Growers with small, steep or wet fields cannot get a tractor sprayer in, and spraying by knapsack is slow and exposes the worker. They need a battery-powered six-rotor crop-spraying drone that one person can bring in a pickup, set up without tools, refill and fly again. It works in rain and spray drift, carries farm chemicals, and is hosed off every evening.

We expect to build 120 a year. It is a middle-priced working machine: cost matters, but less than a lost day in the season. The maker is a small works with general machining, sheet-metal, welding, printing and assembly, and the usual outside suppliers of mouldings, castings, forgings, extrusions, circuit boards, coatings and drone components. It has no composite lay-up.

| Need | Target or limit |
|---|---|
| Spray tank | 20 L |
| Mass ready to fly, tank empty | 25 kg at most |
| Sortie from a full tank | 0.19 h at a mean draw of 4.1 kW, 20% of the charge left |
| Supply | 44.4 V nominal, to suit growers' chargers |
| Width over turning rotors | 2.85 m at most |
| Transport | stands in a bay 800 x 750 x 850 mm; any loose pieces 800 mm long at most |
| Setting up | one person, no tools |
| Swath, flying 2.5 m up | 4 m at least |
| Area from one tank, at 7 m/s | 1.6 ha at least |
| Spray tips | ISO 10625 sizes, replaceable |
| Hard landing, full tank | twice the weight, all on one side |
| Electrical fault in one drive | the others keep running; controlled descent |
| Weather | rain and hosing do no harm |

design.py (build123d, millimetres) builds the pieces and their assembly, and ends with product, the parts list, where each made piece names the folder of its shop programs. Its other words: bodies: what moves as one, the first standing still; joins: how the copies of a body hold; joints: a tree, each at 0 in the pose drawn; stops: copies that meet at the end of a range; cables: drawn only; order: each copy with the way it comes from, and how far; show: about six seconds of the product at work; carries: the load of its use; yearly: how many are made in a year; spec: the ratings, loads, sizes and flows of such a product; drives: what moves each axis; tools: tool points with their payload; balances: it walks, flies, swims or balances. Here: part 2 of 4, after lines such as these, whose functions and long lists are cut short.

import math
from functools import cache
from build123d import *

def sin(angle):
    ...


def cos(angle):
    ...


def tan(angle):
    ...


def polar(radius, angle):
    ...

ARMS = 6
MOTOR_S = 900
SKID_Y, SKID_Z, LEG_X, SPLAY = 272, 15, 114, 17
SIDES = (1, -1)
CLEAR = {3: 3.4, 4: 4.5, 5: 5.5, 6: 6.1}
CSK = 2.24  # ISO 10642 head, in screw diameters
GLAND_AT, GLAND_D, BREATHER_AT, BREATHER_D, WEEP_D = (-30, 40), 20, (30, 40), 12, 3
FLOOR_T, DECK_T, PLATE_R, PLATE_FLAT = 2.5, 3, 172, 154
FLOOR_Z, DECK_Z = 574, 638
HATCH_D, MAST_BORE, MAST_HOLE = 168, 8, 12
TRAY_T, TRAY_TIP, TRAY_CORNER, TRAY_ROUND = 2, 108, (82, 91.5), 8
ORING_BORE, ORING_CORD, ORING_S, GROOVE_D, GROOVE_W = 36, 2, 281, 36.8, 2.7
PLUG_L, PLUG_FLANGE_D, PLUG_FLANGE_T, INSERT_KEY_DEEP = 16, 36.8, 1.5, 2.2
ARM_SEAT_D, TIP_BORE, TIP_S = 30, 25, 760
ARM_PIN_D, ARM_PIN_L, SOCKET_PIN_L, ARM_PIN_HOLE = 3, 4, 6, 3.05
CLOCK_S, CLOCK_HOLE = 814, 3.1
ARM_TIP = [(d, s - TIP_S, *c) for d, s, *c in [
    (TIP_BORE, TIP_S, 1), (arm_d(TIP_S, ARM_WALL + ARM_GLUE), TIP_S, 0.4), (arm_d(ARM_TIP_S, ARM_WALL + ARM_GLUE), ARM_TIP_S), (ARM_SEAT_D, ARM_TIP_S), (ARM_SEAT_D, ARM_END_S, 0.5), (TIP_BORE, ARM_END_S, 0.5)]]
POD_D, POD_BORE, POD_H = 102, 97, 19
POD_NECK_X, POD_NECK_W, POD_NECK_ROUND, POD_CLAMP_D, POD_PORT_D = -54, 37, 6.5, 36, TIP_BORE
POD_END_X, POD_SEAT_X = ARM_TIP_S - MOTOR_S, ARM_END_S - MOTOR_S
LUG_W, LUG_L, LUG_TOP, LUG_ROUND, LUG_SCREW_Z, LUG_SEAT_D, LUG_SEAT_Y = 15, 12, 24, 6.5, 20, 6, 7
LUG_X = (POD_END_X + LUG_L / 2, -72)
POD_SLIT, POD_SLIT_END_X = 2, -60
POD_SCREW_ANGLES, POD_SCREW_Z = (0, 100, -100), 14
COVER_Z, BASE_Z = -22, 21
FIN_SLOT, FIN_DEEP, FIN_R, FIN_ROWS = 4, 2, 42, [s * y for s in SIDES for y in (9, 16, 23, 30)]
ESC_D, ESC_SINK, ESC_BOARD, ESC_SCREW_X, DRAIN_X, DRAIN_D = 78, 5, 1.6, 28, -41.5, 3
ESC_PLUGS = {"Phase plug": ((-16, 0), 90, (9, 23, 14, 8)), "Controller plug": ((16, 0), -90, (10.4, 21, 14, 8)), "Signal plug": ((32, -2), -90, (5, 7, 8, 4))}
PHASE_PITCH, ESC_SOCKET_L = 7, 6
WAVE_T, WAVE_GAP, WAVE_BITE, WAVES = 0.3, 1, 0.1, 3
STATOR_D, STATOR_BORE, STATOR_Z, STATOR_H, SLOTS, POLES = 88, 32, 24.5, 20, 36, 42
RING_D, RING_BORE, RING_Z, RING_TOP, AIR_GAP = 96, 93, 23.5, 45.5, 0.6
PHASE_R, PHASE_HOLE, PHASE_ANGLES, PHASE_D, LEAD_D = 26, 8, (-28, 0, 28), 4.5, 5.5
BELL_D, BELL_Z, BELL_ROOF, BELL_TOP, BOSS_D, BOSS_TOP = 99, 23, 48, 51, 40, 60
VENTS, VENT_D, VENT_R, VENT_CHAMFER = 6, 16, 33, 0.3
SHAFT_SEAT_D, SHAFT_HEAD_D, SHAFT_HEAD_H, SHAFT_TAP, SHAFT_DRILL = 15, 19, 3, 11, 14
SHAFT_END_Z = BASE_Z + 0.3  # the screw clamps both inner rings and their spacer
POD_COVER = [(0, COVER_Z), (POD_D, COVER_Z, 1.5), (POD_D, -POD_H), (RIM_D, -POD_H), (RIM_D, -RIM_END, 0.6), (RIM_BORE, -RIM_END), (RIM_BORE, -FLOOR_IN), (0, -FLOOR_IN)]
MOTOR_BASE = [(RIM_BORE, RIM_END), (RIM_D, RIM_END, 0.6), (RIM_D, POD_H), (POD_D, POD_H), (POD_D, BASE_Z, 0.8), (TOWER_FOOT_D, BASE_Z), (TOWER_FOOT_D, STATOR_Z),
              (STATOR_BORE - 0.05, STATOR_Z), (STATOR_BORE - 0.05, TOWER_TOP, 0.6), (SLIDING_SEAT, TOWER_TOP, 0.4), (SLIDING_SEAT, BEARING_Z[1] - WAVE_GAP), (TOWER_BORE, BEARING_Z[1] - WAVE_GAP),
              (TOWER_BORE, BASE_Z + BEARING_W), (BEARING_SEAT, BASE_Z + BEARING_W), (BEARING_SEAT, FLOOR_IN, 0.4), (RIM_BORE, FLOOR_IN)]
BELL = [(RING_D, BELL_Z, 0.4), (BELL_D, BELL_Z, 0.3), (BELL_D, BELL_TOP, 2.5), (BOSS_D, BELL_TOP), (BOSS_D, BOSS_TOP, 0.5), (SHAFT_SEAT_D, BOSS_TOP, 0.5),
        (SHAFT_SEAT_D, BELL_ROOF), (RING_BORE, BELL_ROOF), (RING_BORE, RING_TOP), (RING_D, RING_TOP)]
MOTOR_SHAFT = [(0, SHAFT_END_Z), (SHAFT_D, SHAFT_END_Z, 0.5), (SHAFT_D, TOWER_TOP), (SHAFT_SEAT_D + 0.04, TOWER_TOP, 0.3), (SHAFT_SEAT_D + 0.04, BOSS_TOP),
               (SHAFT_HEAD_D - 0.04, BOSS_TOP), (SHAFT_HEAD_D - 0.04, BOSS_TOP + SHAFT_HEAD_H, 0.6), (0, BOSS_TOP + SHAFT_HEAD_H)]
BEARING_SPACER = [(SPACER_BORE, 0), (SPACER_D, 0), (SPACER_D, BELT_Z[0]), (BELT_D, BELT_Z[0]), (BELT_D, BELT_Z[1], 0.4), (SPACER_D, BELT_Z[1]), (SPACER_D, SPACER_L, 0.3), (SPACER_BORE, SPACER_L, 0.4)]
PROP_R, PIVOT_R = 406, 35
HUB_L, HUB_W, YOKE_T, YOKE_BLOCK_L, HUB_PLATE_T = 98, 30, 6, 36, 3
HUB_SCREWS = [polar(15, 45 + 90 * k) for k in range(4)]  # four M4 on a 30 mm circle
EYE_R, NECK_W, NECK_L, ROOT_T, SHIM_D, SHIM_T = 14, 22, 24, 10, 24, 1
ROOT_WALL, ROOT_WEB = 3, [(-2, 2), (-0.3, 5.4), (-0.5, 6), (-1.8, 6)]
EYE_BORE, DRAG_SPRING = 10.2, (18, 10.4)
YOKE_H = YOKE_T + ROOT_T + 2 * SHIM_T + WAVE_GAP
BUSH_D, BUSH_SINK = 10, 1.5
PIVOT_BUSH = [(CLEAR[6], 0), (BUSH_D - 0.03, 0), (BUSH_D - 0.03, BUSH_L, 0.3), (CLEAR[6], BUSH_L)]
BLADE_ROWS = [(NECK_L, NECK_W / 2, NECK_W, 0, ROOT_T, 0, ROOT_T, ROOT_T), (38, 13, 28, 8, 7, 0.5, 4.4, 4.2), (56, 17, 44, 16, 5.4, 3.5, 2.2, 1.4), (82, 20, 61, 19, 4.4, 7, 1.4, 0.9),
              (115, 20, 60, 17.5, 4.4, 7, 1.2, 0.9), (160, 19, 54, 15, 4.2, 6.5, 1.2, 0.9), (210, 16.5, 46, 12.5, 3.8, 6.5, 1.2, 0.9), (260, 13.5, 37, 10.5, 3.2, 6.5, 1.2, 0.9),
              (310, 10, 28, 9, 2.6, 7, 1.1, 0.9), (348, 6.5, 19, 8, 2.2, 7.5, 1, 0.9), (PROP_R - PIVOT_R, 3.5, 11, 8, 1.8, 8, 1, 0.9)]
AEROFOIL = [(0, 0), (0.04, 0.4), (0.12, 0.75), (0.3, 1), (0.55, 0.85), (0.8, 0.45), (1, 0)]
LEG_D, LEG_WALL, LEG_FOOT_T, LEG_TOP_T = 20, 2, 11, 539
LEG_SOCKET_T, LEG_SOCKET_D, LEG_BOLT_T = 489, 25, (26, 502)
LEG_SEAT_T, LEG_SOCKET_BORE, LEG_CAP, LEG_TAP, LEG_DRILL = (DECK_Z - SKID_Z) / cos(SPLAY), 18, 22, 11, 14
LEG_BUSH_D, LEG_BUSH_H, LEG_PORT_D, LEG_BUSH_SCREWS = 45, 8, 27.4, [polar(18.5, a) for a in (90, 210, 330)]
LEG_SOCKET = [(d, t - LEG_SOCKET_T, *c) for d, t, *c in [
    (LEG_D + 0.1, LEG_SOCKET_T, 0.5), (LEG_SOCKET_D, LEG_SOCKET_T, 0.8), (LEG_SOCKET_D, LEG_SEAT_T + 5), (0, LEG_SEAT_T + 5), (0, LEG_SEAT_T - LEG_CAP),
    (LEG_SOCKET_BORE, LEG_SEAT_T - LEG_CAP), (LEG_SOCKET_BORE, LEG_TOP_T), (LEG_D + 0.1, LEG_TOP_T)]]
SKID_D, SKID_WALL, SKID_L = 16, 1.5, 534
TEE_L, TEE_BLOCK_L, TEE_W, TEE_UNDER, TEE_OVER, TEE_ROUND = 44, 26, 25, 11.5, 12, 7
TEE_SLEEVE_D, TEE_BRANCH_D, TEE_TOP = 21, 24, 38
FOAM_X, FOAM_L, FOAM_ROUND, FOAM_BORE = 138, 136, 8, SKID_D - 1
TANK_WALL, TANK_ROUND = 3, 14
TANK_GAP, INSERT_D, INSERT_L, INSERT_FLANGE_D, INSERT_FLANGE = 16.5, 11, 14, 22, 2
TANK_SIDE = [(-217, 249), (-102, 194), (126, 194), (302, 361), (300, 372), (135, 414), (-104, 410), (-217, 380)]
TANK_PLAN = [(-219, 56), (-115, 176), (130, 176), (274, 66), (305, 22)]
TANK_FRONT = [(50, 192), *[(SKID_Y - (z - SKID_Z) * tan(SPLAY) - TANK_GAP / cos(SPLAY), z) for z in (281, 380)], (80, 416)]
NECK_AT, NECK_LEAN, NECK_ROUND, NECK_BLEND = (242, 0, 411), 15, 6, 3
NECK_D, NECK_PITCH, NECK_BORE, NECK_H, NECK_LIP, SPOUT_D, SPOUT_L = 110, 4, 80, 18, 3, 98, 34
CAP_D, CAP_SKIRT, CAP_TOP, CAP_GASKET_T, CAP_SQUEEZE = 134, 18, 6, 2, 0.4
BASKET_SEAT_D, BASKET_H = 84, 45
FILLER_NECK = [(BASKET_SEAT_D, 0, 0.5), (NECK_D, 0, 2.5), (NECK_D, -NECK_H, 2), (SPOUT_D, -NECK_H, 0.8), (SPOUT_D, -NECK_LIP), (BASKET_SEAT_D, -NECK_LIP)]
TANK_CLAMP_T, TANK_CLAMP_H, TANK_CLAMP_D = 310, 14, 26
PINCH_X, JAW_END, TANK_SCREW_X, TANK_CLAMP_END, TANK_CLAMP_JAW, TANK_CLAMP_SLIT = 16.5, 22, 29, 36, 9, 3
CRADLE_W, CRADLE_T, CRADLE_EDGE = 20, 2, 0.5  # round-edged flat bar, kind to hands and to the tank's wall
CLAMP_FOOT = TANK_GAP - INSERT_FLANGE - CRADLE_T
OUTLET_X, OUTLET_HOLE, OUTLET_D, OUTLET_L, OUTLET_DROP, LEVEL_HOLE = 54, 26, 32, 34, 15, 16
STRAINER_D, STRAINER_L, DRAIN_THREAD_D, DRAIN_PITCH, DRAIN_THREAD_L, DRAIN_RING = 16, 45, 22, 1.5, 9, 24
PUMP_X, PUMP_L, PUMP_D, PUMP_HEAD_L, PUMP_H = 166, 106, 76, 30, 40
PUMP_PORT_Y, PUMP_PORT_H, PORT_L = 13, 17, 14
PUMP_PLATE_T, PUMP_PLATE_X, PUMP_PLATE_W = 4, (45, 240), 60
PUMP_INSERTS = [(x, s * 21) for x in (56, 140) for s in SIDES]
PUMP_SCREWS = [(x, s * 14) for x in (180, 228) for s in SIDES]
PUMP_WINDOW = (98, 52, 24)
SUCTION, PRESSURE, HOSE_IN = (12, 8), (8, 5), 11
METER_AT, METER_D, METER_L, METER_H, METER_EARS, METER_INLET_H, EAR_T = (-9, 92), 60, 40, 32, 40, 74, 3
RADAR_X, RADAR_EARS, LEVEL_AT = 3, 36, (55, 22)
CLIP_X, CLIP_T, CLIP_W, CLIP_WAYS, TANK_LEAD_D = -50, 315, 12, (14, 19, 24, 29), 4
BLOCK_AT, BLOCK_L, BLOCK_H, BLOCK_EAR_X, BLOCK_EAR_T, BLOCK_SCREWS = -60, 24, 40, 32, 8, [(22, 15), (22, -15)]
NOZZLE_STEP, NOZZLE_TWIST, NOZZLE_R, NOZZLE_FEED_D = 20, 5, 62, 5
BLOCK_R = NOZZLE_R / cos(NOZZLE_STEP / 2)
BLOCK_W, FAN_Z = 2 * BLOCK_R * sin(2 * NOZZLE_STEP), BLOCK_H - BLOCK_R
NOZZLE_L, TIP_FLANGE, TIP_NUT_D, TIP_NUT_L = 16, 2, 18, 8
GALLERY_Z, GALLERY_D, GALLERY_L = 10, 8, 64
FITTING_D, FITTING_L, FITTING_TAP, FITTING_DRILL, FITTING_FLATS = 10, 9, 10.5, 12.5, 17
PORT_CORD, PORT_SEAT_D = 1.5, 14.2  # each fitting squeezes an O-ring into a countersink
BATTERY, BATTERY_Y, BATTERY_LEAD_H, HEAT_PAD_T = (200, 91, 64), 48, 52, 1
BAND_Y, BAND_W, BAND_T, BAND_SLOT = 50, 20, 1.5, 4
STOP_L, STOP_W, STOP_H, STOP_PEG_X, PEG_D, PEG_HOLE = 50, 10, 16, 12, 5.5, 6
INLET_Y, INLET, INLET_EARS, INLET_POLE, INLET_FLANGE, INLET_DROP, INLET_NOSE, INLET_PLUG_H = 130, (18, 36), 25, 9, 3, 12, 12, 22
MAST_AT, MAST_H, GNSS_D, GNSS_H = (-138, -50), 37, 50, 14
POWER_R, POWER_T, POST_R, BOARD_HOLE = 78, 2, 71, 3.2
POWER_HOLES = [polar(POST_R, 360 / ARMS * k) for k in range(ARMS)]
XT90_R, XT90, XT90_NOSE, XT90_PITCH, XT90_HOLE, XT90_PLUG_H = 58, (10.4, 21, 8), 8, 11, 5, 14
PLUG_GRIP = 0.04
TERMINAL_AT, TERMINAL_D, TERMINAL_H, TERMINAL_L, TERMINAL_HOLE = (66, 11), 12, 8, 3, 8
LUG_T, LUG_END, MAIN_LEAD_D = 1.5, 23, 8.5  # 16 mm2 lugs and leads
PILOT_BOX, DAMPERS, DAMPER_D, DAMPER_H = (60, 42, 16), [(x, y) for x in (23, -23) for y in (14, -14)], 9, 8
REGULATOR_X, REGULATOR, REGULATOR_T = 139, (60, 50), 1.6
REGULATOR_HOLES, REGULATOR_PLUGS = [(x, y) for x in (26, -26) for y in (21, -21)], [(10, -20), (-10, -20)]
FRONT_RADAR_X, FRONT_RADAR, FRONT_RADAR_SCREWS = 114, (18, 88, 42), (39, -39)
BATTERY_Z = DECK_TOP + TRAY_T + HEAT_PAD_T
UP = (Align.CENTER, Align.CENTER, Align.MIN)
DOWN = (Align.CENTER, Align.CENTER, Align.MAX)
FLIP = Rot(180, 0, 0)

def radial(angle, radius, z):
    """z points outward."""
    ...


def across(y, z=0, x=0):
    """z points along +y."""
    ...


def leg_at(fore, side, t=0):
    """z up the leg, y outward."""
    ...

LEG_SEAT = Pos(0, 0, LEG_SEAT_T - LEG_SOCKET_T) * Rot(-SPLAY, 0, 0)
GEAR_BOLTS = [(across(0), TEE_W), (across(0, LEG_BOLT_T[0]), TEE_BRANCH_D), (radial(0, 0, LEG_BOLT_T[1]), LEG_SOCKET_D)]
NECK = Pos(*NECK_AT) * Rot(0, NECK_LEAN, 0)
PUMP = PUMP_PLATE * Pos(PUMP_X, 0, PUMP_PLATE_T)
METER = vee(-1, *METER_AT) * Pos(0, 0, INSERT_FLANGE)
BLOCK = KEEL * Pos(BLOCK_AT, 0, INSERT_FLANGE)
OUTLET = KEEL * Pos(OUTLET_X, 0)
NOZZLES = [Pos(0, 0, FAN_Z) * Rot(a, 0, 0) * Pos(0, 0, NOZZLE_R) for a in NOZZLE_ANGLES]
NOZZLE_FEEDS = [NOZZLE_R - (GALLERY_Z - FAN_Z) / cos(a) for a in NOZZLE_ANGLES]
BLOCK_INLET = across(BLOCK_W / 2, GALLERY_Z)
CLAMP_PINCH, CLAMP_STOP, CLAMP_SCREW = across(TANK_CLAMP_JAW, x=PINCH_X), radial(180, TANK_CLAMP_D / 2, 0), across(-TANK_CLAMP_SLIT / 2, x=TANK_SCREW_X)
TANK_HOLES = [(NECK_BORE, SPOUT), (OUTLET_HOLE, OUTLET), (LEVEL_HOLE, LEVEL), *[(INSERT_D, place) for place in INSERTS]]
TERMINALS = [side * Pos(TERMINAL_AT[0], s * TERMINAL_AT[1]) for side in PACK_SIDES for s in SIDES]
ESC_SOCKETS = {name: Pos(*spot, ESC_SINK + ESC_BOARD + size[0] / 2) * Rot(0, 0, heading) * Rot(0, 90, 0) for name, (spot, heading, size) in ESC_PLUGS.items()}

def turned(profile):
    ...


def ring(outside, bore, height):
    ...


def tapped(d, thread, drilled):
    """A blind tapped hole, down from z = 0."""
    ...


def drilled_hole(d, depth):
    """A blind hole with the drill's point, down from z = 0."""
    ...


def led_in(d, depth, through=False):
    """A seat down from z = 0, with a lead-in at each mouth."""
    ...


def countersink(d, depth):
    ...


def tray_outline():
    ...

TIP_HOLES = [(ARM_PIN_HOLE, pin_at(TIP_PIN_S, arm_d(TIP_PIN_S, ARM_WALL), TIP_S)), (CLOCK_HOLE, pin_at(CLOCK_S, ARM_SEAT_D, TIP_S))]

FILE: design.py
def make_arm_tip():
    """The seat that the pod is clamped on. It goes in from the arm's wide end and wedges in the taper"""
    with BuildPart() as tip:
        add(turned(ARM_TIP))
        for d, place in TIP_HOLES:
            with Locations(place):
                Cylinder(d / 2, 10, mode=Mode.SUBTRACT)
    return tip.part


def make_arm_connector(d, pins):
    """Round insert with a keyway, two 5 mm power contacts and two signal contacts; the female ones float by 0.4 mm."""
    with BuildPart() as insert:
        Cylinder(d / 2, PLUG_L, align=DOWN)
        with Locations((d / 2, 0)):
            Box(2 * INSERT_KEY_DEEP, ARM_PIN_HOLE, PLUG_L, align=DOWN, mode=Mode.SUBTRACT)
        if pins:
            Cylinder(PLUG_FLANGE_D / 2, PLUG_FLANGE_T, align=UP)
        for size, places in ((5, [(0, 7), (0, -7)]), (1.5, [(-8, 2), (-8, -2)])):
            with Locations(*places):
                if pins:
                    add(turned([(0, 0), (size, 0), (size, 11, 0.5), (0, 11)]))
                else:
                    add(led_in(size + 0.1, 10), mode=Mode.SUBTRACT)
    return insert.part


# ================================================================ pod and motor
def pod_outline():
    with BuildSketch() as outline:
        Circle(POD_D / 2)
        Rectangle(-POD_END_X, POD_NECK_W, align=(Align.MAX, Align.CENTER))
        fillet([v for v in outline.vertices() if POD_NECK_X < v.X < 0], POD_NECK_ROUND)
    return outline.sketch


def pod_clamp_outline():
    """Seen along the arm: the round clamp with the rib that carries its lugs."""
    with BuildSketch() as outline:
        Circle(POD_CLAMP_D / 2)
        Rectangle(LUG_W, LUG_TOP, align=(Align.CENTER, Align.MIN))
        fillet([v for v in outline.vertices() if 1 < v.Y < POD_CLAMP_D / 2], LUG_ROUND)
    return outline.sketch


POD_SCREWS = {z: [radial(a, POD_D / 2, z) for a in POD_SCREW_ANGLES] for z in (POD_SCREW_Z, -POD_SCREW_Z)}
CLOCK_SCREW = Pos(CLOCK_S - MOTOR_S, 0, -POD_CLAMP_D / 2) * FLIP
LUG_SCREWS = [across(LUG_SEAT_Y, LUG_SCREW_Z, x) for x in LUG_X]


def make_pod():
    with BuildPart() as pod:
        extrude(pod_outline(), amount=POD_H, both=True)
        with Locations(*[(x, 0, POD_H) for x in LUG_X]):
            Box(LUG_L, POD_NECK_W, LUG_TOP - POD_H, align=UP)
        with BuildSketch(Plane.YZ.offset(POD_END_X)):
            Rectangle(POD_D, POD_D)
            add(pod_clamp_outline(), mode=Mode.SUBTRACT)
        extrude(amount=POD_NECK_X - POD_END_X, mode=Mode.SUBTRACT)
        with Locations((0, 0, POD_H)):
            add(led_in(POD_BORE, 2 * POD_H, through=True), mode=Mode.SUBTRACT)
        with Locations(Pos(POD_END_X, 0, 0) * Rot(0, -90, 0)):
            add(led_in(ARM_SEAT_D + 0.04, POD_SEAT_X - POD_END_X), mode=Mode.SUBTRACT)
            Cylinder(POD_PORT_D / 2, -POD_END_X, align=DOWN, mode=Mode.SUBTRACT)
        with BuildSketch(Plane.XY.offset(LUG_TOP)):
            with Locations((POD_END_X, 0)):
                SlotCenterToCenter(2 * (POD_SLIT_END_X - POD_END_X), POD_SLIT)
        extrude(amount=-LUG_TOP, mode=Mode.SUBTRACT)
        with Locations(*LUG_SCREWS):
            Cylinder(LUG_SEAT_D / 2, LUG_W, align=UP, mode=Mode.SUBTRACT)
            Cylinder(CLEAR[3] / 2, LUG_SEAT_Y, align=DOWN, mode=Mode.SUBTRACT)
            Cylinder(3 / 2, 1.5 * LUG_W, align=DOWN, mode=Mode.SUBTRACT)
        with Locations(*POD_SCREWS[POD_SCREW_Z], *POD_SCREWS[-POD_SCREW_Z]):
            Cylinder(CLEAR[3] / 2, 8, mode=Mode.SUBTRACT)
        with Locations(CLOCK_SCREW):
            Cylinder(3 / 2, 10, mode=Mode.SUBTRACT)
    return pod.part


FINS = [(y, math.sqrt(FIN_R**2 - y**2)) for y in FIN_ROWS]


def make_pod_cover():
    """Closes the pod from below and cools the speed controller."""
    with BuildPart() as cover:
        add(turned(POD_COVER))
        with BuildSketch(Plane.XY.offset(COVER_Z)):
            for y, half in FINS:
                with Locations((0, y)):
                    SlotCenterToCenter(2 * half, FIN_SLOT)
        extrude(amount=FIN_DEEP, mode=Mode.SUBTRACT)
        with Locations(*[(s * ESC_SCREW_X, 0, COVER_Z) for s in SIDES]):
            Cylinder(CLEAR[3] / 2, 12, mode=Mode.SUBTRACT)
        with Locations((DRAIN_X, 0, COVER_Z)):
            Cylinder(DRAIN_D / 2, 12, mode=Mode.SUBTRACT)
        with Locations(*POD_SCREWS[-POD_SCREW_Z]):
            Cylinder(3 / 2, 16, mode=Mode.SUBTRACT)
    return cover.part


def make_speed_controller():
    """Heat spreader, board, twelve transistors, two capacitors and three keyed sockets."""
    with BuildPart() as esc:
        Cylinder(ESC_D / 2, ESC_SINK, align=UP)
        with Locations((0, 0, ESC_SINK)):
            Cylinder(ESC_D / 2 - 1, ESC_BOARD, align=UP)
        with Locations((0, 0, ESC_SINK + ESC_BOARD)):
            with Locations((10, 20)), GridLocations(6, 6, 4, 3):
                Box(5, 5, 1, align=UP)
            with Locations(across(-18, 4.8, -18), across(-18, 4.8, -7)):
                Cylinder(5, 20)
        for name, (_, _, (width, length, _, nose)) in ESC_PLUGS.items():
            extrude(ESC_SOCKETS[name] * keyed(width, length), amount=-ESC_SOCKET_L)
            extrude(ESC_SOCKETS[name] * keyed(width - 2, length - 2), amount=nose)
        with Locations(*[(s * ESC_SCREW_X, 0) for s in SIDES]):
            Cylinder(3 / 2, ESC_SINK, align=UP, mode=Mode.SUBTRACT)
    return esc.part


PHASES = [Pos(*polar(PHASE_R, a), BASE_Z) for a in PHASE_ANGLES]


def make_motor_base():
    with BuildPart() as base:
        add(turned(MOTOR_BASE))
        with Locations(*PHASES):
            Hole(PHASE_HOLE / 2)
        with Locations(*POD_SCREWS[POD_SCREW_Z]):
            Cylinder(3 / 2, 16, mode=Mode.SUBTRACT)
    return base.part


def make_grommet(bore, groove, lip, wall):
    return turned([(bore, 1.5), (lip, 1.5, 0.7), (lip, 0), (groove, 0), (groove, -wall), (lip, -wall), (lip, -wall - 1.5, 0.7), (bore, -wall - 1.5)])


def make_stator():
    """Spoked hub, laminated yoke, and a coil on each of the 36 teeth."""
    with BuildPart() as stator:
        with BuildSketch():
            Circle(32)
            Circle(STATOR_BORE / 2, mode=Mode.SUBTRACT)
            with PolarLocations(24, 6, start_angle=30):
                Circle(4.5, mode=Mode.SUBTRACT)
            with PolarLocations(STATOR_D / 2 - 0.8, SLOTS):
                Rectangle(1.4, 6)
        extrude(amount=STATOR_H)
        with Locations((0, 0, STATOR_H / 2)), PolarLocations(37.1, SLOTS):
            Box(11, 5, STATOR_H + 5)
    return stator.part


def make_magnet_ring():
    with BuildPart() as rotor:
        add(ring(RING_D - 0.1, RING_BORE, RING_TOP - RING_Z))
        with Locations((0, 0, STATOR_Z - RING_Z)), PolarLocations(STATOR_D / 2 + AIR_GAP, POLES):
            Box(2.2, 5.4, STATOR_H, align=(Align.MIN, Align.CENTER, Align.MIN))
    return rotor.part


def make_bell():
    with BuildPart() as bell:
        add(turned(BELL))
        with Locations((0, 0, BELL_TOP)), PolarLocations(VENT_R, VENTS):
            CounterSinkHole(VENT_D / 2, VENT_D / 2 + VENT_CHAMFER, counter_sink_angle=90)
        with Locations(*[(*p, BOSS_TOP) for p in HUB_SCREWS]):
            Hole(4 / 2)
    return bell.part


def make_motor_shaft():
    with BuildPart() as shaft:
        add(turned(MOTOR_SHAFT))
        with Locations(Pos(0, 0, SHAFT_END_Z) * FLIP):
            add(tapped(5, SHAFT_TAP, SHAFT_DRILL), mode=Mode.SUBTRACT)
    return shaft.part


def make_bearing_spacer():
    """Its belt keeps it near the middle of the tower until the shaft goes in."""
    return turned(BEARING_SPACER)


# ================================================================ propeller
def hub_outline():
    with BuildSketch() as outline:
        SlotOverall(HUB_L, HUB_W)
    return outline.sketch


PIVOTS = [(s * PIVOT_R, 0) for s in SIDES]


def make_yoke():
    with BuildPart() as yoke:
        extrude(hub_outline(), amount=YOKE_T)
        Box(YOKE_BLOCK_L, HUB_W, YOKE_H, align=UP)
        with Locations(FLIP):
            add(led_in(SHAFT_HEAD_D, YOKE_H), mode=Mode.SUBTRACT)
        with Locations(*HUB_SCREWS):
            Hole(CLEAR[4] / 2)
        with Locations(*[(*p, YOKE_T) for p in PIVOTS]):
            CounterBoreHole(CLEAR[6] / 2, BUSH_D / 2, BUSH_SINK)
    return yoke.part


def make_hub_plate():
    with BuildPart() as plate:
        extrude(hub_outline(), amount=HUB_PLATE_T)
        with Locations(*HUB_SCREWS):
            Hole(CLEAR[4] / 2)
        with Locations(*[Pos(*p) * FLIP for p in PIVOTS]):
            CounterBoreHole(CLEAR[6] / 2, BUSH_D / 2, BUSH_SINK)
    return plate.part


def make_pivot_bush():
    """Sunk into yoke and plate, which take the blade's 2 kN from it; the bolt only clamps, with 6 kN or 150 MPa on its end."""
    return turned(PIVOT_BUSH)


def make_wave_spring(outside, bore):
    swing = (WAVE_GAP - WAVE_T) / 2 + WAVE_BITE
    rims = [Edge.make_spline([Vector(*polar(d / 2, a), swing * (1 + cos(WAVES * a)) - WAVE_BITE) for a in range(0, 360, 10)], periodic=True) for d in (bore, outside)]
    with BuildPart() as spring:
        add(Solid.extrude(Face.make_surface_from_curves(*rims), (0, 0, WAVE_T)))
    return spring.part


def blade_section(x, lead, chord, angle, thick, high, nose, tail, hand):
    def side(way, share):
        edge = lambda u: nose + (tail - nose) * u
        return [Vector(x, hand * (lead - chord * u), high - chord * tan(angle) * u + way * (edge(u) / 2 + share * swell * (thick - edge(u)))) for u, swell in AEROFOIL]

    back, face, shares = side(1, 0.85), side(-1, 0.15), [u for u, _ in AEROFOIL]
    return Wire([Edge.make_spline(back, parameters=shares), Edge.make_line(back[-1], face[-1]),
                 Edge.make_spline(face[::-1], parameters=[1 - u for u in shares[::-1]]), Edge.make_line(face[0], back[0])])


def web_section(row, low, top, hand):
    x, lead, _, angle, _, high = row[:6]
    return Wire.make_polygon([(x, hand * y, high - (lead - y) * tan(angle) + z) for y, z in ((EYE_R, low), (EYE_R, top), (-EYE_R, top), (-EYE_R, low))])


def make_blade(hand):
    cored_to = BLADE_ROWS[len(ROOT_WEB) - 1][0] - 2
    with BuildPart() as blade:
        with BuildSketch():
            Circle(EYE_R)
            Rectangle(NECK_L, NECK_W, align=(Align.MIN, Align.CENTER))
        extrude(amount=ROOT_T / 2, both=True)
        Hole(EYE_BORE / 2)
        add(Solid.make_loft([blade_section(*row, hand) for row in BLADE_ROWS]))
        with BuildPart(mode=Mode.SUBTRACT):
            with BuildSketch() as cored:
                Circle(EYE_R - ROOT_WALL)
                Rectangle(cored_to, NECK_W - 2 * ROOT_WALL, align=(Align.MIN, Align.CENTER))
                Rectangle(cored_to, ROOT_WALL, align=(Align.MIN, Align.CENTER), mode=Mode.SUBTRACT)
                Circle(EYE_BORE / 2 + ROOT_WALL, mode=Mode.SUBTRACT)
                fillet(cored.vertices(), 1)
            extrude(amount=ROOT_T, both=True)
            Box(2 * NECK_L, 2 * EYE_R, ROOT_WEB[0][1] - ROOT_WEB[0][0], mode=Mode.SUBTRACT)
            add(Solid.make_loft([web_section(row, *web, hand) for row, web in zip(BLADE_ROWS, ROOT_WEB)]), mode=Mode.SUBTRACT)
    return blade.part


def make_ccw_blade():
    return make_blade(1)


def make_cw_blade():
    return make_blade(-1)


# ================================================================ landing gear
def make_leg_socket():
    with BuildPart() as socket:
        add(turned(LEG_SOCKET))
        split(bisect_by=Plane(LEG_SEAT), keep=Keep.BOTTOM)
        with Locations(LEG_SEAT):
            add(tapped(6, LEG_TAP, LEG_DRILL), mode=Mode.SUBTRACT)
        with Locations(Pos(0, 0, -LEG_SOCKET_T) * GEAR_BOLTS[2][0]):
            Cylinder(CLEAR[4] / 2, 2 * LEG_SOCKET_D, mode=Mode.SUBTRACT)
    return socket.part


def make_leg_bush():
    with BuildPart() as bush:
        Cylinder(LEG_BUSH_D / 2, LEG_BUSH_H)
        Cylinder((LEG_SOCKET_D + 0.1) / 2, LEG_BUSH_D, rotation=(SPLAY, 0, 0), mode=Mode.SUBTRACT)
        with Locations(*LEG_BUSH_SCREWS):
            Hole(4 / 2)
    return bush.part


LEG_HOLES = [(d, Pos(0, 0, -LEG_FOOT_T) * place) for d, place in ((CLEAR[4], GEAR_BOLTS[1][0]), (CLEAR[4], GEAR_BOLTS[2][0]), (CLOCK_HOLE, radial(0, 0, TANK_CLAMP_T)))]


def make_leg():
    with BuildPart() as leg:
        add(ring(LEG_D, LEG_D - 2 * LEG_WALL, LEG_TOP_T - LEG_FOOT_T))
        for d, place in LEG_HOLES:
            with Locations(place):
                Cylinder(d / 2, 2 * LEG_D, mode=Mode.SUBTRACT)
    return leg.part


def make_skid():
    with BuildPart() as skid:
        with BuildSketch(Plane.YZ):
            Circle(SKID_D / 2)
            Circle(SKID_D / 2 - SKID_WALL, mode=Mode.SUBTRACT)
        extrude(amount=SKID_L / 2, both=True)
        with Locations(*[across(0, x=s * LEG_X) for s in SIDES]):
            Cylinder(CLEAR[4] / 2, 2 * SKID_D, mode=Mode.SUBTRACT)
    return skid.part


def tee_outline():
    """The tee's middle block, seen along the skid."""
    with BuildSketch() as outline:
        with Locations((0, -TEE_UNDER)):
            Rectangle(TEE_W, TEE_UNDER + TEE_OVER, align=(Align.CENTER, Align.MIN))
        fillet(outline.vertices().group_by(Axis.Y)[0], TEE_ROUND)
    return outline.sketch


def make_skid_tee():
    with BuildPart() as tee:
        extrude(Plane.YZ * tee_outline(), amount=TEE_BLOCK_L / 2, both=True)
        Cylinder(TEE_SLEEVE_D / 2, TEE_L, rotation=(0, 90, 0))
        with Locations((0, 0, TEE_OVER)):
            Cylinder(TEE_BRANCH_D / 2, TEE_TOP - TEE_OVER, align=UP)
        with Locations(radial(0, TEE_L / 2, 0)):
            add(led_in(SKID_D + 0.1, TEE_L, through=True), mode=Mode.SUBTRACT)
        with Locations((0, 0, TEE_TOP)):
            add(led_in(LEG_D + 0.1, TEE_TOP - LEG_FOOT_T), mode=Mode.SUBTRACT)
        with Locations(across(0), across(0, LEG_BOLT_T[0])):
            Cylinder(CLEAR[4] / 2, 2 * TEE_W, mode=Mode.SUBTRACT)
    return tee.part


def make_skid_foam():
    with BuildPart() as foam:
        Cylinder(SKID_Z, FOAM_L, align=UP)
        fillet(foam.edges().sort_by(Axis.Z)[-1], FOAM_ROUND)
        Cylinder(FOAM_BORE / 2, SKID_L / 2 - FOAM_X, align=UP, mode=Mode.SUBTRACT)
    return foam.part


# ================================================================ tank and spray system
@cache
def tank_body(wall=0):
    """The closed tank as it leaves the mould, or the room inside it."""
    with BuildPart() as tank:
        with BuildSketch(Plane.XZ):
            Polygon(*TANK_SIDE, align=None)
            offset(amount=-TANK_ROUND, kind=Kind.INTERSECTION)
        extrude(amount=200, both=True)
        with BuildSketch():
            Polygon(*[(x, -y) for x, y in TANK_PLAN], *TANK_PLAN[::-1], align=None)
            offset(amount=-TANK_ROUND, kind=Kind.INTERSECTION)
        extrude(amount=500, mode=Mode.INTERSECT)
        with BuildSketch(Plane.YZ):
            Polygon(*TANK_FRONT, *[(-y, z) for y, z in TANK_FRONT[::-1]], align=None)
            offset(amount=-TANK_ROUND, kind=Kind.INTERSECTION)
        extrude(amount=400, both=True, mode=Mode.INTERSECT)
        offset(amount=TANK_ROUND - wall)
        with BuildPart(mode=Mode.PRIVATE) as neck:
            with BuildSketch(Plane.XZ) as half:
                Polygon((0, -NECK_LIP - wall), (0, -SPOUT_L), (SPOUT_D / 2 - wall, -SPOUT_L), (SPOUT_D / 2 - wall, -NECK_LIP - wall), align=None)
                fillet(half.vertices().group_by(Axis.Y)[-1].sort_by(Axis.X)[-1], NECK_ROUND - wall)
            revolve(axis=Axis.Z)
        add(NECK * neck.part.rotate(Axis.Z, 180))
        on_neck = lambda p: abs(math.hypot(p.X, p.Y) - SPOUT_D / 2 + wall) < 0.01 and -SPOUT_L < p.Z < -NECK_H
        fillet([e for e in tank.edges() if all(on_neck(Plane(NECK).to_local_coords(e @ u)) for u in (0, 0.5, 1))], NECK_BLEND + wall)
    return tank.part


def make_tank():
    with BuildPart() as tank:
        add(tank_body())
        add(tank_body(TANK_WALL), mode=Mode.SUBTRACT)
        for d, place in TANK_HOLES:
            with Locations(place):
                Cylinder(d / 2, 3 * TANK_WALL, mode=Mode.SUBTRACT)
    return tank.part


def make_filler_neck():
    """Threaded ring, spin-welded over the tank's spout."""
    return turned(FILLER_NECK)

def make_tank_cap():
    """Screw cap with grip ribs; the valve in its middle lets air in and no liquid out."""
    seat = CAP_GASKET_T - CAP_SQUEEZE
    with BuildPart() as cap:
        add(turned([(0, seat), (NECK_D, seat), (NECK_D, -CAP_SKIRT), (CAP_D - 4, -CAP_SKIRT, 1), (CAP_D - 4, CAP_TOP, 3), (16, CAP_TOP), (14, CAP_TOP + 2), (0, CAP_TOP + 2)]))
        with Locations((0, 0, 1 - CAP_SKIRT)), PolarLocations(CAP_D / 2 - 2.5, 12):
            Cylinder(2.5, CAP_SKIRT + CAP_TOP - 4, align=UP)
        Hole(0.5)
    return cap.part


def make_cap_gasket():
    return ring(NECK_D + 0.8, NECK_BORE - 2, CAP_GASKET_T)


def make_filler_basket():
    top, foot = NECK_BORE - 1, NECK_BORE - 9
    with BuildPart() as basket:
        add(turned([(top - 3, 2.5), (BASKET_SEAT_D - 0.6, 2.5), (BASKET_SEAT_D - 0.6, 0), (top, 0), (foot, -BASKET_H), (0, -BASKET_H), (0, 1.5 - BASKET_H), (foot - 3, 1.5 - BASKET_H)]))
        with Locations((0, 0, 1.5 - BASKET_H)), PolarLocations(foot / 2, 8):
            Box(16, 20, BASKET_H - 10, align=UP, mode=Mode.SUBTRACT)
    return basket.part


def make_tank_insert():
    return turned([(5, INSERT_FLANGE), (INSERT_FLANGE_D, INSERT_FLANGE), (INSERT_FLANGE_D, 0), (INSERT_D, 0), (INSERT_D, -INSERT_L, 0.8), (0, -INSERT_L), (0, 2.5 - INSERT_L), (5, 2.5 - INSERT_L)])


def cradle_corners():
    """Half of the cradle's inside, seen along the skids: under the keel, up the V, and up the flank over the insert."""
    keel, (foot, chine) = TANK_SIDE[1][1], [Vector(*p) for p in TANK_FRONT[:2]]
    up_vee, end = (chine - foot).normalized(), (leg_at(0, 1, TANK_CLAMP_T + CRADLE_W / 2) * Pos(0, INSERT_FLANGE - TANK_GAP)).position
    return [Vector(0, keel), foot + up_vee * (keel - foot.Y) / up_vee.Y, chine + up_vee * INSERT_FLANGE / up_vee.dot(Vector(*polar(1, SPLAY))), Vector(end.Y, end.Z)]


CRADLE_HOLES = [leg_at(0, side, TANK_CLAMP_T) * across(-CLAMP_FOOT) for side in SIDES]


def make_tank_cradle():
    """The tank lies in two of them, which hang from the legs' clamps; its inserts only keep it in place"""
    half = [(p.X, p.Y) for p in cradle_corners()[1:]]
    with BuildPart() as cradle:
        with BuildSketch(Plane.YZ):
            with BuildLine():
                FilletPolyline(*[(-y, z) for y, z in half[::-1]], *half, radius=TANK_ROUND)
                offset(amount=CRADLE_T, side=Side.RIGHT)
            make_face()
        extrude(amount=CRADLE_W / 2, both=True)
        fillet([e for side in cradle.faces().filter_by(Axis.X) for e in side.edges() if e.length > 2 * CRADLE_T], CRADLE_EDGE)
        with Locations(*CRADLE_HOLES):
            Cylinder(CLEAR[5] / 2, 4 * CRADLE_T, mode=Mode.SUBTRACT)
    return cradle.part


def tank_clamp_outline():
    with BuildSketch() as outline:
        Circle(TANK_CLAMP_D / 2)
        Polygon((0, -CLAMP_FOOT), (TANK_CLAMP_END, -CLAMP_FOOT), (TANK_CLAMP_END, -TANK_CLAMP_SLIT / 2), (JAW_END, -TANK_CLAMP_SLIT / 2), (JAW_END, TANK_CLAMP_JAW), (0, TANK_CLAMP_JAW), align=None)
        with Locations((0, -CLAMP_FOOT)):
            Rectangle(TANK_CLAMP_D, 2, align=(Align.CENTER, Align.MAX), mode=Mode.SUBTRACT)
        fillet([v for v in outline.vertices() if 1 < v.X < JAW_END + 1 and -TANK_CLAMP_SLIT < v.Y and math.hypot(v.X, v.Y) < JAW_END + 1], TANK_CLAMP_SLIT)
        fillet(outline.vertices().group_by(Axis.X)[-1], 1.5)
    return outline.sketch


def make_tank_clamp():
    """One screw squeezes it on the leg, a small one stops it in a hole of the leg, and a third holds cradle and tank."""
    with BuildPart() as clamp:
        extrude(tank_clamp_outline(), amount=TANK_CLAMP_H / 2, both=True)
        with Locations((0, 0, TANK_CLAMP_H / 2)):
            add(led_in(LEG_D + 0.04, TANK_CLAMP_H, through=True), mode=Mode.SUBTRACT)
        Box(TANK_CLAMP_END, TANK_CLAMP_SLIT, TANK_CLAMP_H, align=(Align.MIN, Align.CENTER, Align.CENTER), mode=Mode.SUBTRACT)
        for d, depth, place in ((CLEAR[5], TANK_CLAMP_JAW, CLAMP_PINCH), (5, TANK_CLAMP_D, CLAMP_PINCH), (CLEAR[5], CLAMP_FOOT, CLAMP_SCREW), (3, 5, CLAMP_STOP)):
            with Locations(place):
                Cylinder(d / 2, depth, align=DOWN, mode=Mode.SUBTRACT)
    return clamp.part


def pump_plate_outline():
    with BuildSketch() as outline:
        with Locations((sum(PUMP_PLATE_X) / 2, 0)):
            RectangleRounded(PUMP_PLATE_X[1] - PUMP_PLATE_X[0], PUMP_PLATE_W, 8)
        with Locations((PUMP_WINDOW[0], 0)):
            SlotOverall(*PUMP_WINDOW[1:], mode=Mode.SUBTRACT)
        with Locations(*PUMP_INSERTS):
            Circle(CLEAR[5] / 2, mode=Mode.SUBTRACT)
    return outline.sketch


def make_pump_plate():
    with BuildPart() as plate:
        extrude(pump_plate_outline(), amount=PUMP_PLATE_T)
        with Locations(*[Pos(*p) * FLIP for p in PUMP_SCREWS]):
            add(countersink(4, PUMP_PLATE_T), mode=Mode.SUBTRACT)
    return plate.part


def port_shape(hose):
    """A push-in port that stands on z = 0."""
    return turned([(0, -3), (hose[0] + 6, -3), (hose[0] + 6, PORT_L - 2), (hose[0] + 4, PORT_L - 2), (hose[0] + 4, PORT_L), (0, PORT_L)])


def port_bore(hose, depth):
    return turned([(0, -depth), (hose[1], -depth), (hose[1], PORT_L - HOSE_IN), (hose[0], PORT_L - HOSE_IN), (hose[0], PORT_L), (0, PORT_L)])


PUMP_AXIS = Pos(0, 0, PUMP_H) * Rot(0, 90, 0)
PUMP_PORTS = [Pos(0, s * PUMP_PORT_Y, PUMP_PORT_H) * Rot(0, -90, 0) for s in (-1, 1)]
METER_PORTS = [Pos(8, 0, METER_INLET_H) * Rot(0, 90, 0), Pos(0, -METER_L / 2, METER_H) * Rot(90, 0, 0)]
OUTLET_PORT = Pos(OUTLET_D / 2 - 2, 0, OUTLET_DROP) * Rot(0, 90, 0)
ELBOW_PORT = Pos(6, 0, 14) * Rot(0, 90, 0)


def make_pump():
    with BuildPart() as pump:
        with Locations(PUMP_AXIS):
            add(turned([(0, 0), (PUMP_D, 0, 2), (PUMP_D, PUMP_HEAD_L), (PUMP_D - 3, PUMP_HEAD_L), (PUMP_D - 3, PUMP_HEAD_L + 3), (PUMP_D, PUMP_HEAD_L + 3), (PUMP_D, PUMP_L), (0, PUMP_L)]))
        fillet(pump.edges().filter_by(GeomType.CIRCLE).sort_by(Axis.X)[-1], 9)
        with Locations((6, 0)):
            Box(PUMP_PLATE_X[1] - PUMP_X - 10, 38, 12, align=(Align.MIN, Align.CENTER, Align.MIN))
        with Locations(*[PUMP_AXIS * Pos(*polar(29, a)) for a in (90, 150, 210, 270)]):
            Cylinder(2.8, 4)
        for place, hose in zip(PUMP_PORTS, (SUCTION, PRESSURE)):
            add(place * port_shape(hose))
            add(place * port_bore(hose, 10), mode=Mode.SUBTRACT)
        with Locations(PUMP_AXIS):
            add(turned([(0, 6), (60, 6), (60, 12), (0, 12)]), mode=Mode.SUBTRACT)
            add(turned([(0, 16), (6.06, 16), (6.06, 20), (20, 20), (20, 31), (6.06, 31), (6.06, 44), (41, 44), (41, 86), (6.06, 86), (6.06, 94), (1.5, 94), (1.5, PUMP_L), (0, PUMP_L)]), mode=Mode.SUBTRACT)
        with Locations(*[(x - PUMP_X, y) for x, y in PUMP_SCREWS]):
            Cylinder(4 / 2, 9, align=UP, mode=Mode.SUBTRACT)
    return pump.part


def make_pump_shaft():
    """The motor's rotor, and the eccentric that works the diaphragm."""
    with BuildPart() as shaft:
        add(turned([(0, 16.1), (6, 16.1), (6, 45), (40, 45), (40, 85), (6, 85), (6, 93.9), (0, 93.9)]))
        with Locations((1.2, 0, 22)):
            Cylinder(8, 7, align=UP)
    return shaft.part


def make_flow_meter():
    axis = across(0, METER_H)
    with BuildPart() as meter:
        with Locations(axis):
            add(turned([(0, -METER_L / 2), (METER_D, -METER_L / 2, 2), (METER_D, METER_L / 2, 2), (26, METER_L / 2), (24, METER_L / 2 + 4), (0, METER_L / 2 + 4)]))
            with Locations((0, 0, METER_L / 2)), PolarLocations(22, 4, start_angle=45):
                Cylinder(2.8, 4)
        with BuildSketch():
            SlotCenterToCenter(2 * METER_EARS, 16)
        extrude(amount=EAR_T)
        with Locations((0, 0, METER_H)):
            Cylinder(9, METER_INLET_H + 8 - METER_H, align=UP)
        add([place * port_shape(PRESSURE) for place in METER_PORTS])
        add([place * port_bore(PRESSURE, 10) for place in METER_PORTS], mode=Mode.SUBTRACT)
        with Locations(axis):
            Cylinder(20, METER_L - 16, mode=Mode.SUBTRACT)
        with Locations((0, 0, METER_H)):
            Cylinder(3, METER_INLET_H + 4 - METER_H, align=UP, mode=Mode.SUBTRACT)
        with Locations(*[(s * METER_EARS, 0) for s in SIDES]):
            Hole(CLEAR[5] / 2)
    return meter.part


def make_tank_outlet():
    """Housing of the strainer, spin-welded into the keel."""
    thread_z = OUTLET_L - DRAIN_THREAD_L - 1.5
    with BuildPart() as outlet:
        add(turned([(STRAINER_D + 0.1, -TANK_WALL), (OUTLET_HOLE, -TANK_WALL), (OUTLET_HOLE, 0), (OUTLET_D + 8, 0), (OUTLET_D + 8, 3), (OUTLET_D, 3), (OUTLET_D, OUTLET_L, 0.5),
                    (DRAIN_THREAD_D, OUTLET_L), (DRAIN_THREAD_D, thread_z), (DRAIN_THREAD_D - 1, thread_z), (DRAIN_THREAD_D - 1, 6), (STRAINER_D + 0.1, 4)]))
        add(OUTLET_PORT * port_shape(SUCTION))
        add(OUTLET_PORT * port_bore(SUCTION, 10), mode=Mode.SUBTRACT)
    return outlet.part


def make_strainer():
    """Unscrews by its wing, to be rinsed and to drain the tank."""
    thread_z, groove = OUTLET_L - DRAIN_THREAD_L, (DRAIN_RING, DRAIN_RING + 2 * GROOVE_W)
    with BuildPart() as strainer:
        add(turned([(0, -STRAINER_L), (STRAINER_D, -STRAINER_L, 1), (STRAINER_D, thread_z), (DRAIN_THREAD_D, thread_z, 0.8), (DRAIN_THREAD_D, OUTLET_L), (groove[0], OUTLET_L),
                    (groove[0], OUTLET_L + 0.8 * ORING_CORD), (groove[1], OUTLET_L + 0.8 * ORING_CORD), (groove[1], OUTLET_L), (OUTLET_D, OUTLET_L), (OUTLET_D, OUTLET_L + 5, 1), (0, OUTLET_L + 5)]))
        with Locations((0, 0, OUTLET_L + 5)):
            Box(OUTLET_D - 4, 5, 9, align=UP)
        add(turned([(0, 2 - STRAINER_L), (STRAINER_D - 3, 2 - STRAINER_L), (STRAINER_D - 3, thread_z), (0, thread_z)]), mode=Mode.SUBTRACT)
        for low, high in ((4 - STRAINER_L, -TANK_WALL), (OUTLET_DROP - 7, OUTLET_DROP + 7)):
            with Locations((0, 0, low)), PolarLocations(STRAINER_D / 2, 4):
                Box(6, 7, high - low, align=UP, mode=Mode.SUBTRACT)
    return strainer.part


def block_outline():
    """Seen from the front: a flat for each nozzle."""
    with BuildSketch() as outline:
        Polygon((-BLOCK_W / 2, 0), (BLOCK_W / 2, 0), *[(BLOCK_R * sin(NOZZLE_STEP * k), FAN_Z + BLOCK_R * cos(NOZZLE_STEP * k)) for k in (2, 1, 0, -1, -2)], align=None)
    return outline.sketch


def make_nozzle_block():
    """One gallery from the side feeds four ports."""
    with BuildPart() as block:
        extrude(Plane.YZ.offset(-BLOCK_L / 2) * block_outline(), amount=BLOCK_L / 2 + BLOCK_EAR_X)
        with Locations((BLOCK_L / 2, 0, BLOCK_EAR_T)):
            Box(BLOCK_EAR_X, 2 * BLOCK_W, BLOCK_H, align=(Align.MIN, Align.CENTER, Align.MIN), mode=Mode.SUBTRACT)
        with Locations(*NOZZLES, BLOCK_INLET):
            add(tapped(FITTING_D, FITTING_TAP, FITTING_DRILL), mode=Mode.SUBTRACT)
            Cone(0, PORT_SEAT_D / 2, PORT_SEAT_D / 2, align=DOWN, mode=Mode.SUBTRACT)
        for place, depth in zip(NOZZLES, NOZZLE_FEEDS):
            add(place * drilled_hole(NOZZLE_FEED_D, depth), mode=Mode.SUBTRACT)
        add(BLOCK_INLET * drilled_hole(GALLERY_D, GALLERY_L), mode=Mode.SUBTRACT)
        with Locations(*BLOCK_SCREWS):
            Hole(CLEAR[5] / 2)
    return block.part


def make_nozzle():
    """Anti-drip body, M10 x 1, with a seat and a thread for the tip."""
    with BuildPart() as nozzle:
        add(turned([(0, -FITTING_L), (FITTING_D, -FITTING_L, 0.6), (FITTING_D, 0), (15, 0), (15, 6), (TIP_NUT_D, 6), (TIP_NUT_D, NOZZLE_L, 0.8), (0, NOZZLE_L)]))
        with BuildSketch():
            RegularPolygon(FITTING_FLATS / 2, 6, major_radius=False)
        extrude(amount=5)
        Hole(2)
    return nozzle.part


def make_spray_tip(orifice, slot):
    """Flat-fan tip; the narrower its slot, the wider the fan. It is turned to its twist, and then clamped by its nut."""
    with BuildPart() as tip:
        add(turned([(4, 0), (15, 0), (15, TIP_FLANGE), (12, TIP_FLANGE), (12, 9, 1.5), (orifice, 9), (orifice, 7), (4, 5)]))
        with Locations((0, 0, 9)):
            Box(slot, 14, 3, mode=Mode.SUBTRACT)
    return tip.part


def make_tip_nut():
    with BuildPart() as nut:
        add(turned([(TIP_NUT_D, -TIP_NUT_L), (TIP_NUT_D + 3, -TIP_NUT_L), (TIP_NUT_D + 3, TIP_FLANGE + 2, 1), (12.3, TIP_FLANGE + 2), (12.3, TIP_FLANGE), (TIP_NUT_D, TIP_FLANGE)]))
        with Locations((0, 0, -TIP_NUT_L)), PolarLocations(TIP_NUT_D / 2 + 1.2, 8):
            Cylinder(0.9, TIP_NUT_L + TIP_FLANGE, align=UP)
    return nut.part


def make_hose_elbow():
    with BuildPart() as elbow:
        add(turned([(0, -FITTING_L), (FITTING_D, -FITTING_L, 0.6), (FITTING_D, 0), (13, 0), (13, 6), (16, 6), (16, 23, 1.5), (0, 23)]))
        with BuildSketch():
            RegularPolygon(FITTING_FLATS / 2, 6, major_radius=False)
        extrude(amount=5)
        add(ELBOW_PORT * port_shape(PRESSURE))
        add(ELBOW_PORT * port_bore(PRESSURE, 6), mode=Mode.SUBTRACT)
        add(turned([(0, -FITTING_L), (6, -FITTING_L), (6, 18), (0, 18)]), mode=Mode.SUBTRACT)
    return elbow.part


def make_hose(size, start, end, *between):
    """From the bottom of one push-in port to the bottom of the other."""
    a, b = Plane(start), Plane(end)
    with BuildPart() as hose:
        with BuildLine():
            mouth = Line(a.origin + a.z_dir * (PORT_L - HOSE_IN), a.origin + a.z_dir * (PORT_L + 1))
            far = Line(b.origin + b.z_dir * (PORT_L + 1), b.origin + b.z_dir * (PORT_L - HOSE_IN))
            Spline(mouth @ 1, *between, far @ 0, tangents=[a.z_dir, -b.z_dir])
        with BuildSketch(a.offset(PORT_L - HOSE_IN)):
            Circle(size[0] / 2)
            Circle(size[1] / 2, mode=Mode.SUBTRACT)
        sweep()
    return hose.part


def make_suction_hose():
    return make_hose(SUCTION, OUTLET * OUTLET_PORT, PUMP * PUMP_PORTS[0], (116, 0, 178), (148, 3, 186), (190, 10, 225))


def make_pressure_hose():
    return make_hose(PRESSURE, PUMP * PUMP_PORTS[1], METER * METER_PORTS[0], (185, -15, 222), (132, -24, 168), (112, -42, 134), (92, -66, 130), (62, -118, 164))


def make_nozzle_hose():
    return make_hose(PRESSURE, METER * METER_PORTS[1], BLOCK * BLOCK_INLET * ELBOW_PORT, (-8, -101, 191), (-9, -75, 183))


def make_level_switch():
    return turned([(0, 14), (10, 14), (10, 8), (24, 8, 1), (24, 0), (LEVEL_HOLE, 0), (LEVEL_HOLE, -8), (8, -8), (8, -16), (15, -16), (15, -34), (8, -34), (8, -38), (0, -38)])


def make_height_radar():
    with BuildPart() as radar:
        with BuildSketch():
            SlotCenterToCenter(2 * RADAR_EARS, 16)
        extrude(amount=EAR_T)
        with BuildSketch():
            RectangleRounded(56, 44, 6)
        extrude(amount=16)
        chamfer(radar.edges().group_by(Axis.Z)[-1], 2)
        with Locations(*[(s * RADAR_EARS, 0) for s in SIDES]):
            Hole(CLEAR[5] / 2)
    return radar.part


def make_cable_clip():
    """Holds the four leads flat on the tank's flank."""
    near, far, roof = CLIP_WAYS[0] - 3, CLIP_WAYS[-1] + 3, TANK_LEAD_D - INSERT_FLANGE
    with BuildPart() as clip:
        with BuildSketch(Plane.XZ):
            Polygon((-7, 0), (near, 0), (near, roof), (far, roof), (far, 0.5 - INSERT_FLANGE), (far + 2, 0.5 - INSERT_FLANGE), (far + 2, roof + 2), (near - 2, roof + 2), (near - 2, EAR_T), (-7, EAR_T), align=None)
        extrude(amount=CLIP_W / 2, both=True)
        Hole(CLEAR[5] / 2)
    return clip.part


# ================================================================ electrics
XT90_PINS = [(0, s * XT90_PITCH / 2) for s in SIDES]


def make_power_board():
    with BuildPart() as board:
        Cylinder(POWER_R, POWER_T, align=UP)
        with Locations(*POWER_HOLES):
            Hole(BOARD_HOLE / 2)
        with Locations(*TERMINALS):
            Hole(TERMINAL_HOLE / 2)
        with PolarLocations(XT90_R, ARMS), Locations(*XT90_PINS):
            Hole(XT90_HOLE / 2)
    return board.part


def make_regulator_board():
    with BuildPart() as board:
        with BuildSketch():
            RectangleRounded(*REGULATOR, 3)
        extrude(amount=REGULATOR_T)
        with Locations(*REGULATOR_HOLES):
            Hole(BOARD_HOLE / 2)
    return board.part


def make_terminal():
    """Brass post, soldered through the board; it keeps the lug well above the minus plane."""
    return turned([(5, TERMINAL_H), (TERMINAL_D, TERMINAL_H, 0.3), (TERMINAL_D, 0), (TERMINAL_HOLE - 0.1, 0), (TERMINAL_HOLE - 0.1, -TERMINAL_L, 0.3), (5, -TERMINAL_L)])


def make_cable_lug():
    with BuildPart() as lug:
        with BuildSketch():
            SlotCenterPoint((3, 0), (0, 0), TERMINAL_D)
        extrude(amount=LUG_T)
        with Locations(radial(0, LUG_END, MAIN_LEAD_D / 2 + 0.2)):
            Cylinder(MAIN_LEAD_D / 2, 15, align=DOWN)
        Hole(5.3 / 2)
    return lug.part


def keyed(width, length):
    """The outline of an XT plug: two corners are cut off, so that it goes in one way only."""
    with BuildSketch() as outline:
        Rectangle(width, length)
        chamfer(outline.vertices().group_by(Axis.Y)[0], width / 4)
        fillet(outline.vertices().group_by(Axis.Y)[-1], width / 6)
    return outline.sketch


def make_motor_socket():
    with BuildPart() as socket:
        extrude(keyed(*XT90[:2]), amount=XT90[2])
        extrude(keyed(XT90[0] - 2, XT90[1] - 2), amount=XT90[2] + XT90_NOSE)
        with Locations(*XT90_PINS):
            Cylinder(XT90_HOLE / 2 - 0.1, POWER_T + 1.5, align=DOWN)
    return socket.part


def make_plug(width, length, height, nose):
    with BuildPart() as plug:
        extrude(keyed(width, length), amount=height)
        extrude(keyed(width - 2 - PLUG_GRIP, length - 2 - PLUG_GRIP), amount=nose, mode=Mode.SUBTRACT)
    return plug.part


def make_battery_socket():
    """Panel socket; it drops into the deck with its leads and their lugs already on it."""
    with BuildPart() as socket:
        with BuildSketch():
            SlotCenterToCenter(2 * INLET_EARS, INLET[0], rotation=90)
        extrude(amount=INLET_FLANGE)
        with BuildSketch():
            RectangleRounded(*INLET, 2)
        extrude(amount=-INLET_DROP)
        extrude(keyed(INLET[0] - 2, INLET[1] - 2), amount=INLET_FLANGE + INLET_NOSE)
        with Locations(*[(0, s * INLET_EARS) for s in SIDES]):
            Hole(CLEAR[3] / 2)
    return socket.part


def make_case(length, width, height, corner=3):
    with BuildPart() as case:
        with BuildSketch():
            RectangleRounded(length, width, corner)
        extrude(amount=height)
        chamfer(case.edges().group_by(Axis.Z)[-1], 1)
    return case.part


def make_flight_controller():
    with BuildPart() as pilot:
        add(make_case(*PILOT_BOX))
        with Locations(*[(x, s * PILOT_BOX[1] / 2, PILOT_BOX[2] / 2) for x in (-18, -6, 6, 18) for s in SIDES], *[(s * PILOT_BOX[0] / 2, y, PILOT_BOX[2] / 2) for y in (-9, 9) for s in SIDES]):
            Box(7, 7, 4, mode=Mode.SUBTRACT)
    return pilot.part


def make_damper():
    return turned([(0, 0), (DAMPER_D, 0), (DAMPER_D, 1.5), (DAMPER_D - 3, DAMPER_H / 2), (DAMPER_D, DAMPER_H - 1.5), (DAMPER_D, DAMPER_H), (0, DAMPER_H)])


def make_front_radar():
    with BuildPart() as radar:
        add(make_case(*FRONT_RADAR))
        with Locations(*[(0, y) for y in FRONT_RADAR_SCREWS]):
            Cylinder(3 / 2, 8, align=UP, mode=Mode.SUBTRACT)
    return radar.part


def make_battery():
    with BuildPart() as pack:
        Box(*BATTERY, align=UP)
        fillet(pack.edges().filter_by(Axis.X), 5)
    return pack.part


def make_heat_pad():
    """Covers all the metal under one pack."""
    with BuildPart() as pad:
        with BuildSketch():
            add(tray_outline())
            with Locations((0, BATTERY_Y)):
                Rectangle(2 * TRAY_TIP, BATTERY[1], mode=Mode.INTERSECT)
        extrude(amount=HEAT_PAD_T)
    return pad.part


def make_battery_strap():
    """A closed band over the pack and under the deck."""
    height = BATTERY_Z + BATTERY[2] - DECK_Z
    with BuildPart() as strap:
        with BuildSketch(Plane.XZ):
            with Locations((0, height / 2 - DECK_T)):
                RectangleRounded(BATTERY[0] + 2 * BAND_T, height + 2 * BAND_T, BAND_T)
                Rectangle(BATTERY[0], height, mode=Mode.SUBTRACT)
        extrude(amount=BAND_W / 2, both=True)
    return strap.part


def make_battery_stop():
    with BuildPart() as stop:
        with BuildSketch(Plane.YZ):
            Polygon((-STOP_W / 2, 0), (STOP_W / 2, 0), (STOP_W / 2, 3), (3 - STOP_W / 2, STOP_H), (1 - STOP_W / 2, STOP_H), (-STOP_W / 2, STOP_H - 3), align=None)
        extrude(amount=STOP_L / 2, both=True)
        with Locations(*[(s * STOP_PEG_X, 0) for s in SIDES]):
            Cylinder(PEG_D / 2, DECK_T - 0.5, align=DOWN)
    return stop.part


def make_antenna_mast():
    with BuildPart() as mast:
        with BuildSketch():
            SlotCenterToCenter(2 * STOP_PEG_X, 16)
        extrude(amount=3)
        add(turned([(0, -DECK_T - 1), (MAST_HOLE - 0.5, -DECK_T - 1), (MAST_HOLE - 0.5, 3), (12, 3), (12, MAST_H - 10), (34, MAST_H - 2), (34, MAST_H), (0, MAST_H)]))
        with Locations(*[(s * STOP_PEG_X, 0) for s in SIDES]):
            Cylinder(PEG_D / 2, DECK_T - 0.5, align=DOWN)
        Hole(MAST_BORE / 2)
    return mast.part


def make_gnss():
    with BuildPart() as puck:
        Cylinder(GNSS_D / 2, GNSS_H, align=UP)
        fillet(puck.edges().sort_by(Axis.Z)[-1], 6)
    return puck.part


def make_radio(length, width, height):
    with BuildPart() as radio:
        add(make_case(length, width, height))
        with Locations((length / 2 - 7, 0, height)):
            Cylinder(3.5, 34, align=UP)
    return radio.part


GLAND_WAYS = [polar(3.6, 45 + 90 * k) for k in range(4)]


def make_gland():
    """M20 gland with a four-way seal."""
    with BuildPart() as gland:
        add(turned([(0, -10), (GLAND_D, -10, 1), (GLAND_D, 0), (23, 0), (23, 20, 4), (0, 20)]))
        with BuildSketch():
            RegularPolygon(12, 6, major_radius=False)
        extrude(amount=4)
        with Locations(*GLAND_WAYS):
            Hole(2.2)
    return gland.part


def make_breather():
    """Its membrane lets the barometer breathe and the cells vent, and keeps the rain out."""
    with BuildPart() as breather:
        add(turned([(0, -10), (BREATHER_D, -10, 1), (BREATHER_D, 0), (16, 0), (16, 7, 1.5), (0, 7)]))
        with BuildSketch():
            RegularPolygon(8.5, 6, major_radius=False)
        extrude(amount=3)
        add(turned([(0, -10), (6, -10), (6, 5.5), (0, 5.5)]), mode=Mode.SUBTRACT)
        with Locations((0, 0, 4.2)), PolarLocations(5, 4):
            Box(8, 3, 1.2, mode=Mode.SUBTRACT)
    return breather.part


# ================================================================ standard parts
def make_screw(kind, d, length):
    """ISO 7380 button, ISO 4762 cap and ISO 10642 countersunk heads."""
    shank = [(0, -length), (d, -length, 0.12 * d)]
    if kind == "button":
        top = 0.55 * d
        head = [(d, 0), (min(1.9 * d, 10.5), 0), (min(1.9 * d, 10.5), 0.08 * d), (1.5 * d, 0.36 * d), (0.85 * d, top)]
    elif kind == "cap":
        top = d
        head = [(d, 0), (1.5 * d + 1, 0), (1.5 * d + 1, top, 0.1 * d)]
    else:
        top = 0
        head = [(d, (d - CSK * d) / 2), (CSK * d, 0)]
    with BuildPart() as screw:
        add(turned([*shank, *head, (0, top)]))
        with BuildSketch(Plane.XY.offset(top)):
            RegularPolygon((0.8 if kind == "cap" else 0.63) * d / 2, 6, major_radius=False)
        extrude(amount=-0.35 * d, mode=Mode.SUBTRACT)
    return screw.part


def make_nut(d, flats, height, collar=0):
    with BuildPart() as nut:
        with BuildSketch():
            RegularPolygon(flats / 2, 6, major_radius=False)
        extrude(amount=height)
        if collar:
            Cylinder(flats / 2 - 0.3, height + collar, align=UP)
        Hole(d / 2)
    return nut.part


def make_pin(d, length):
    return turned([(0, 0), (d, 0, 0.1 * d), (d, length, 0.1 * d), (0, length)])
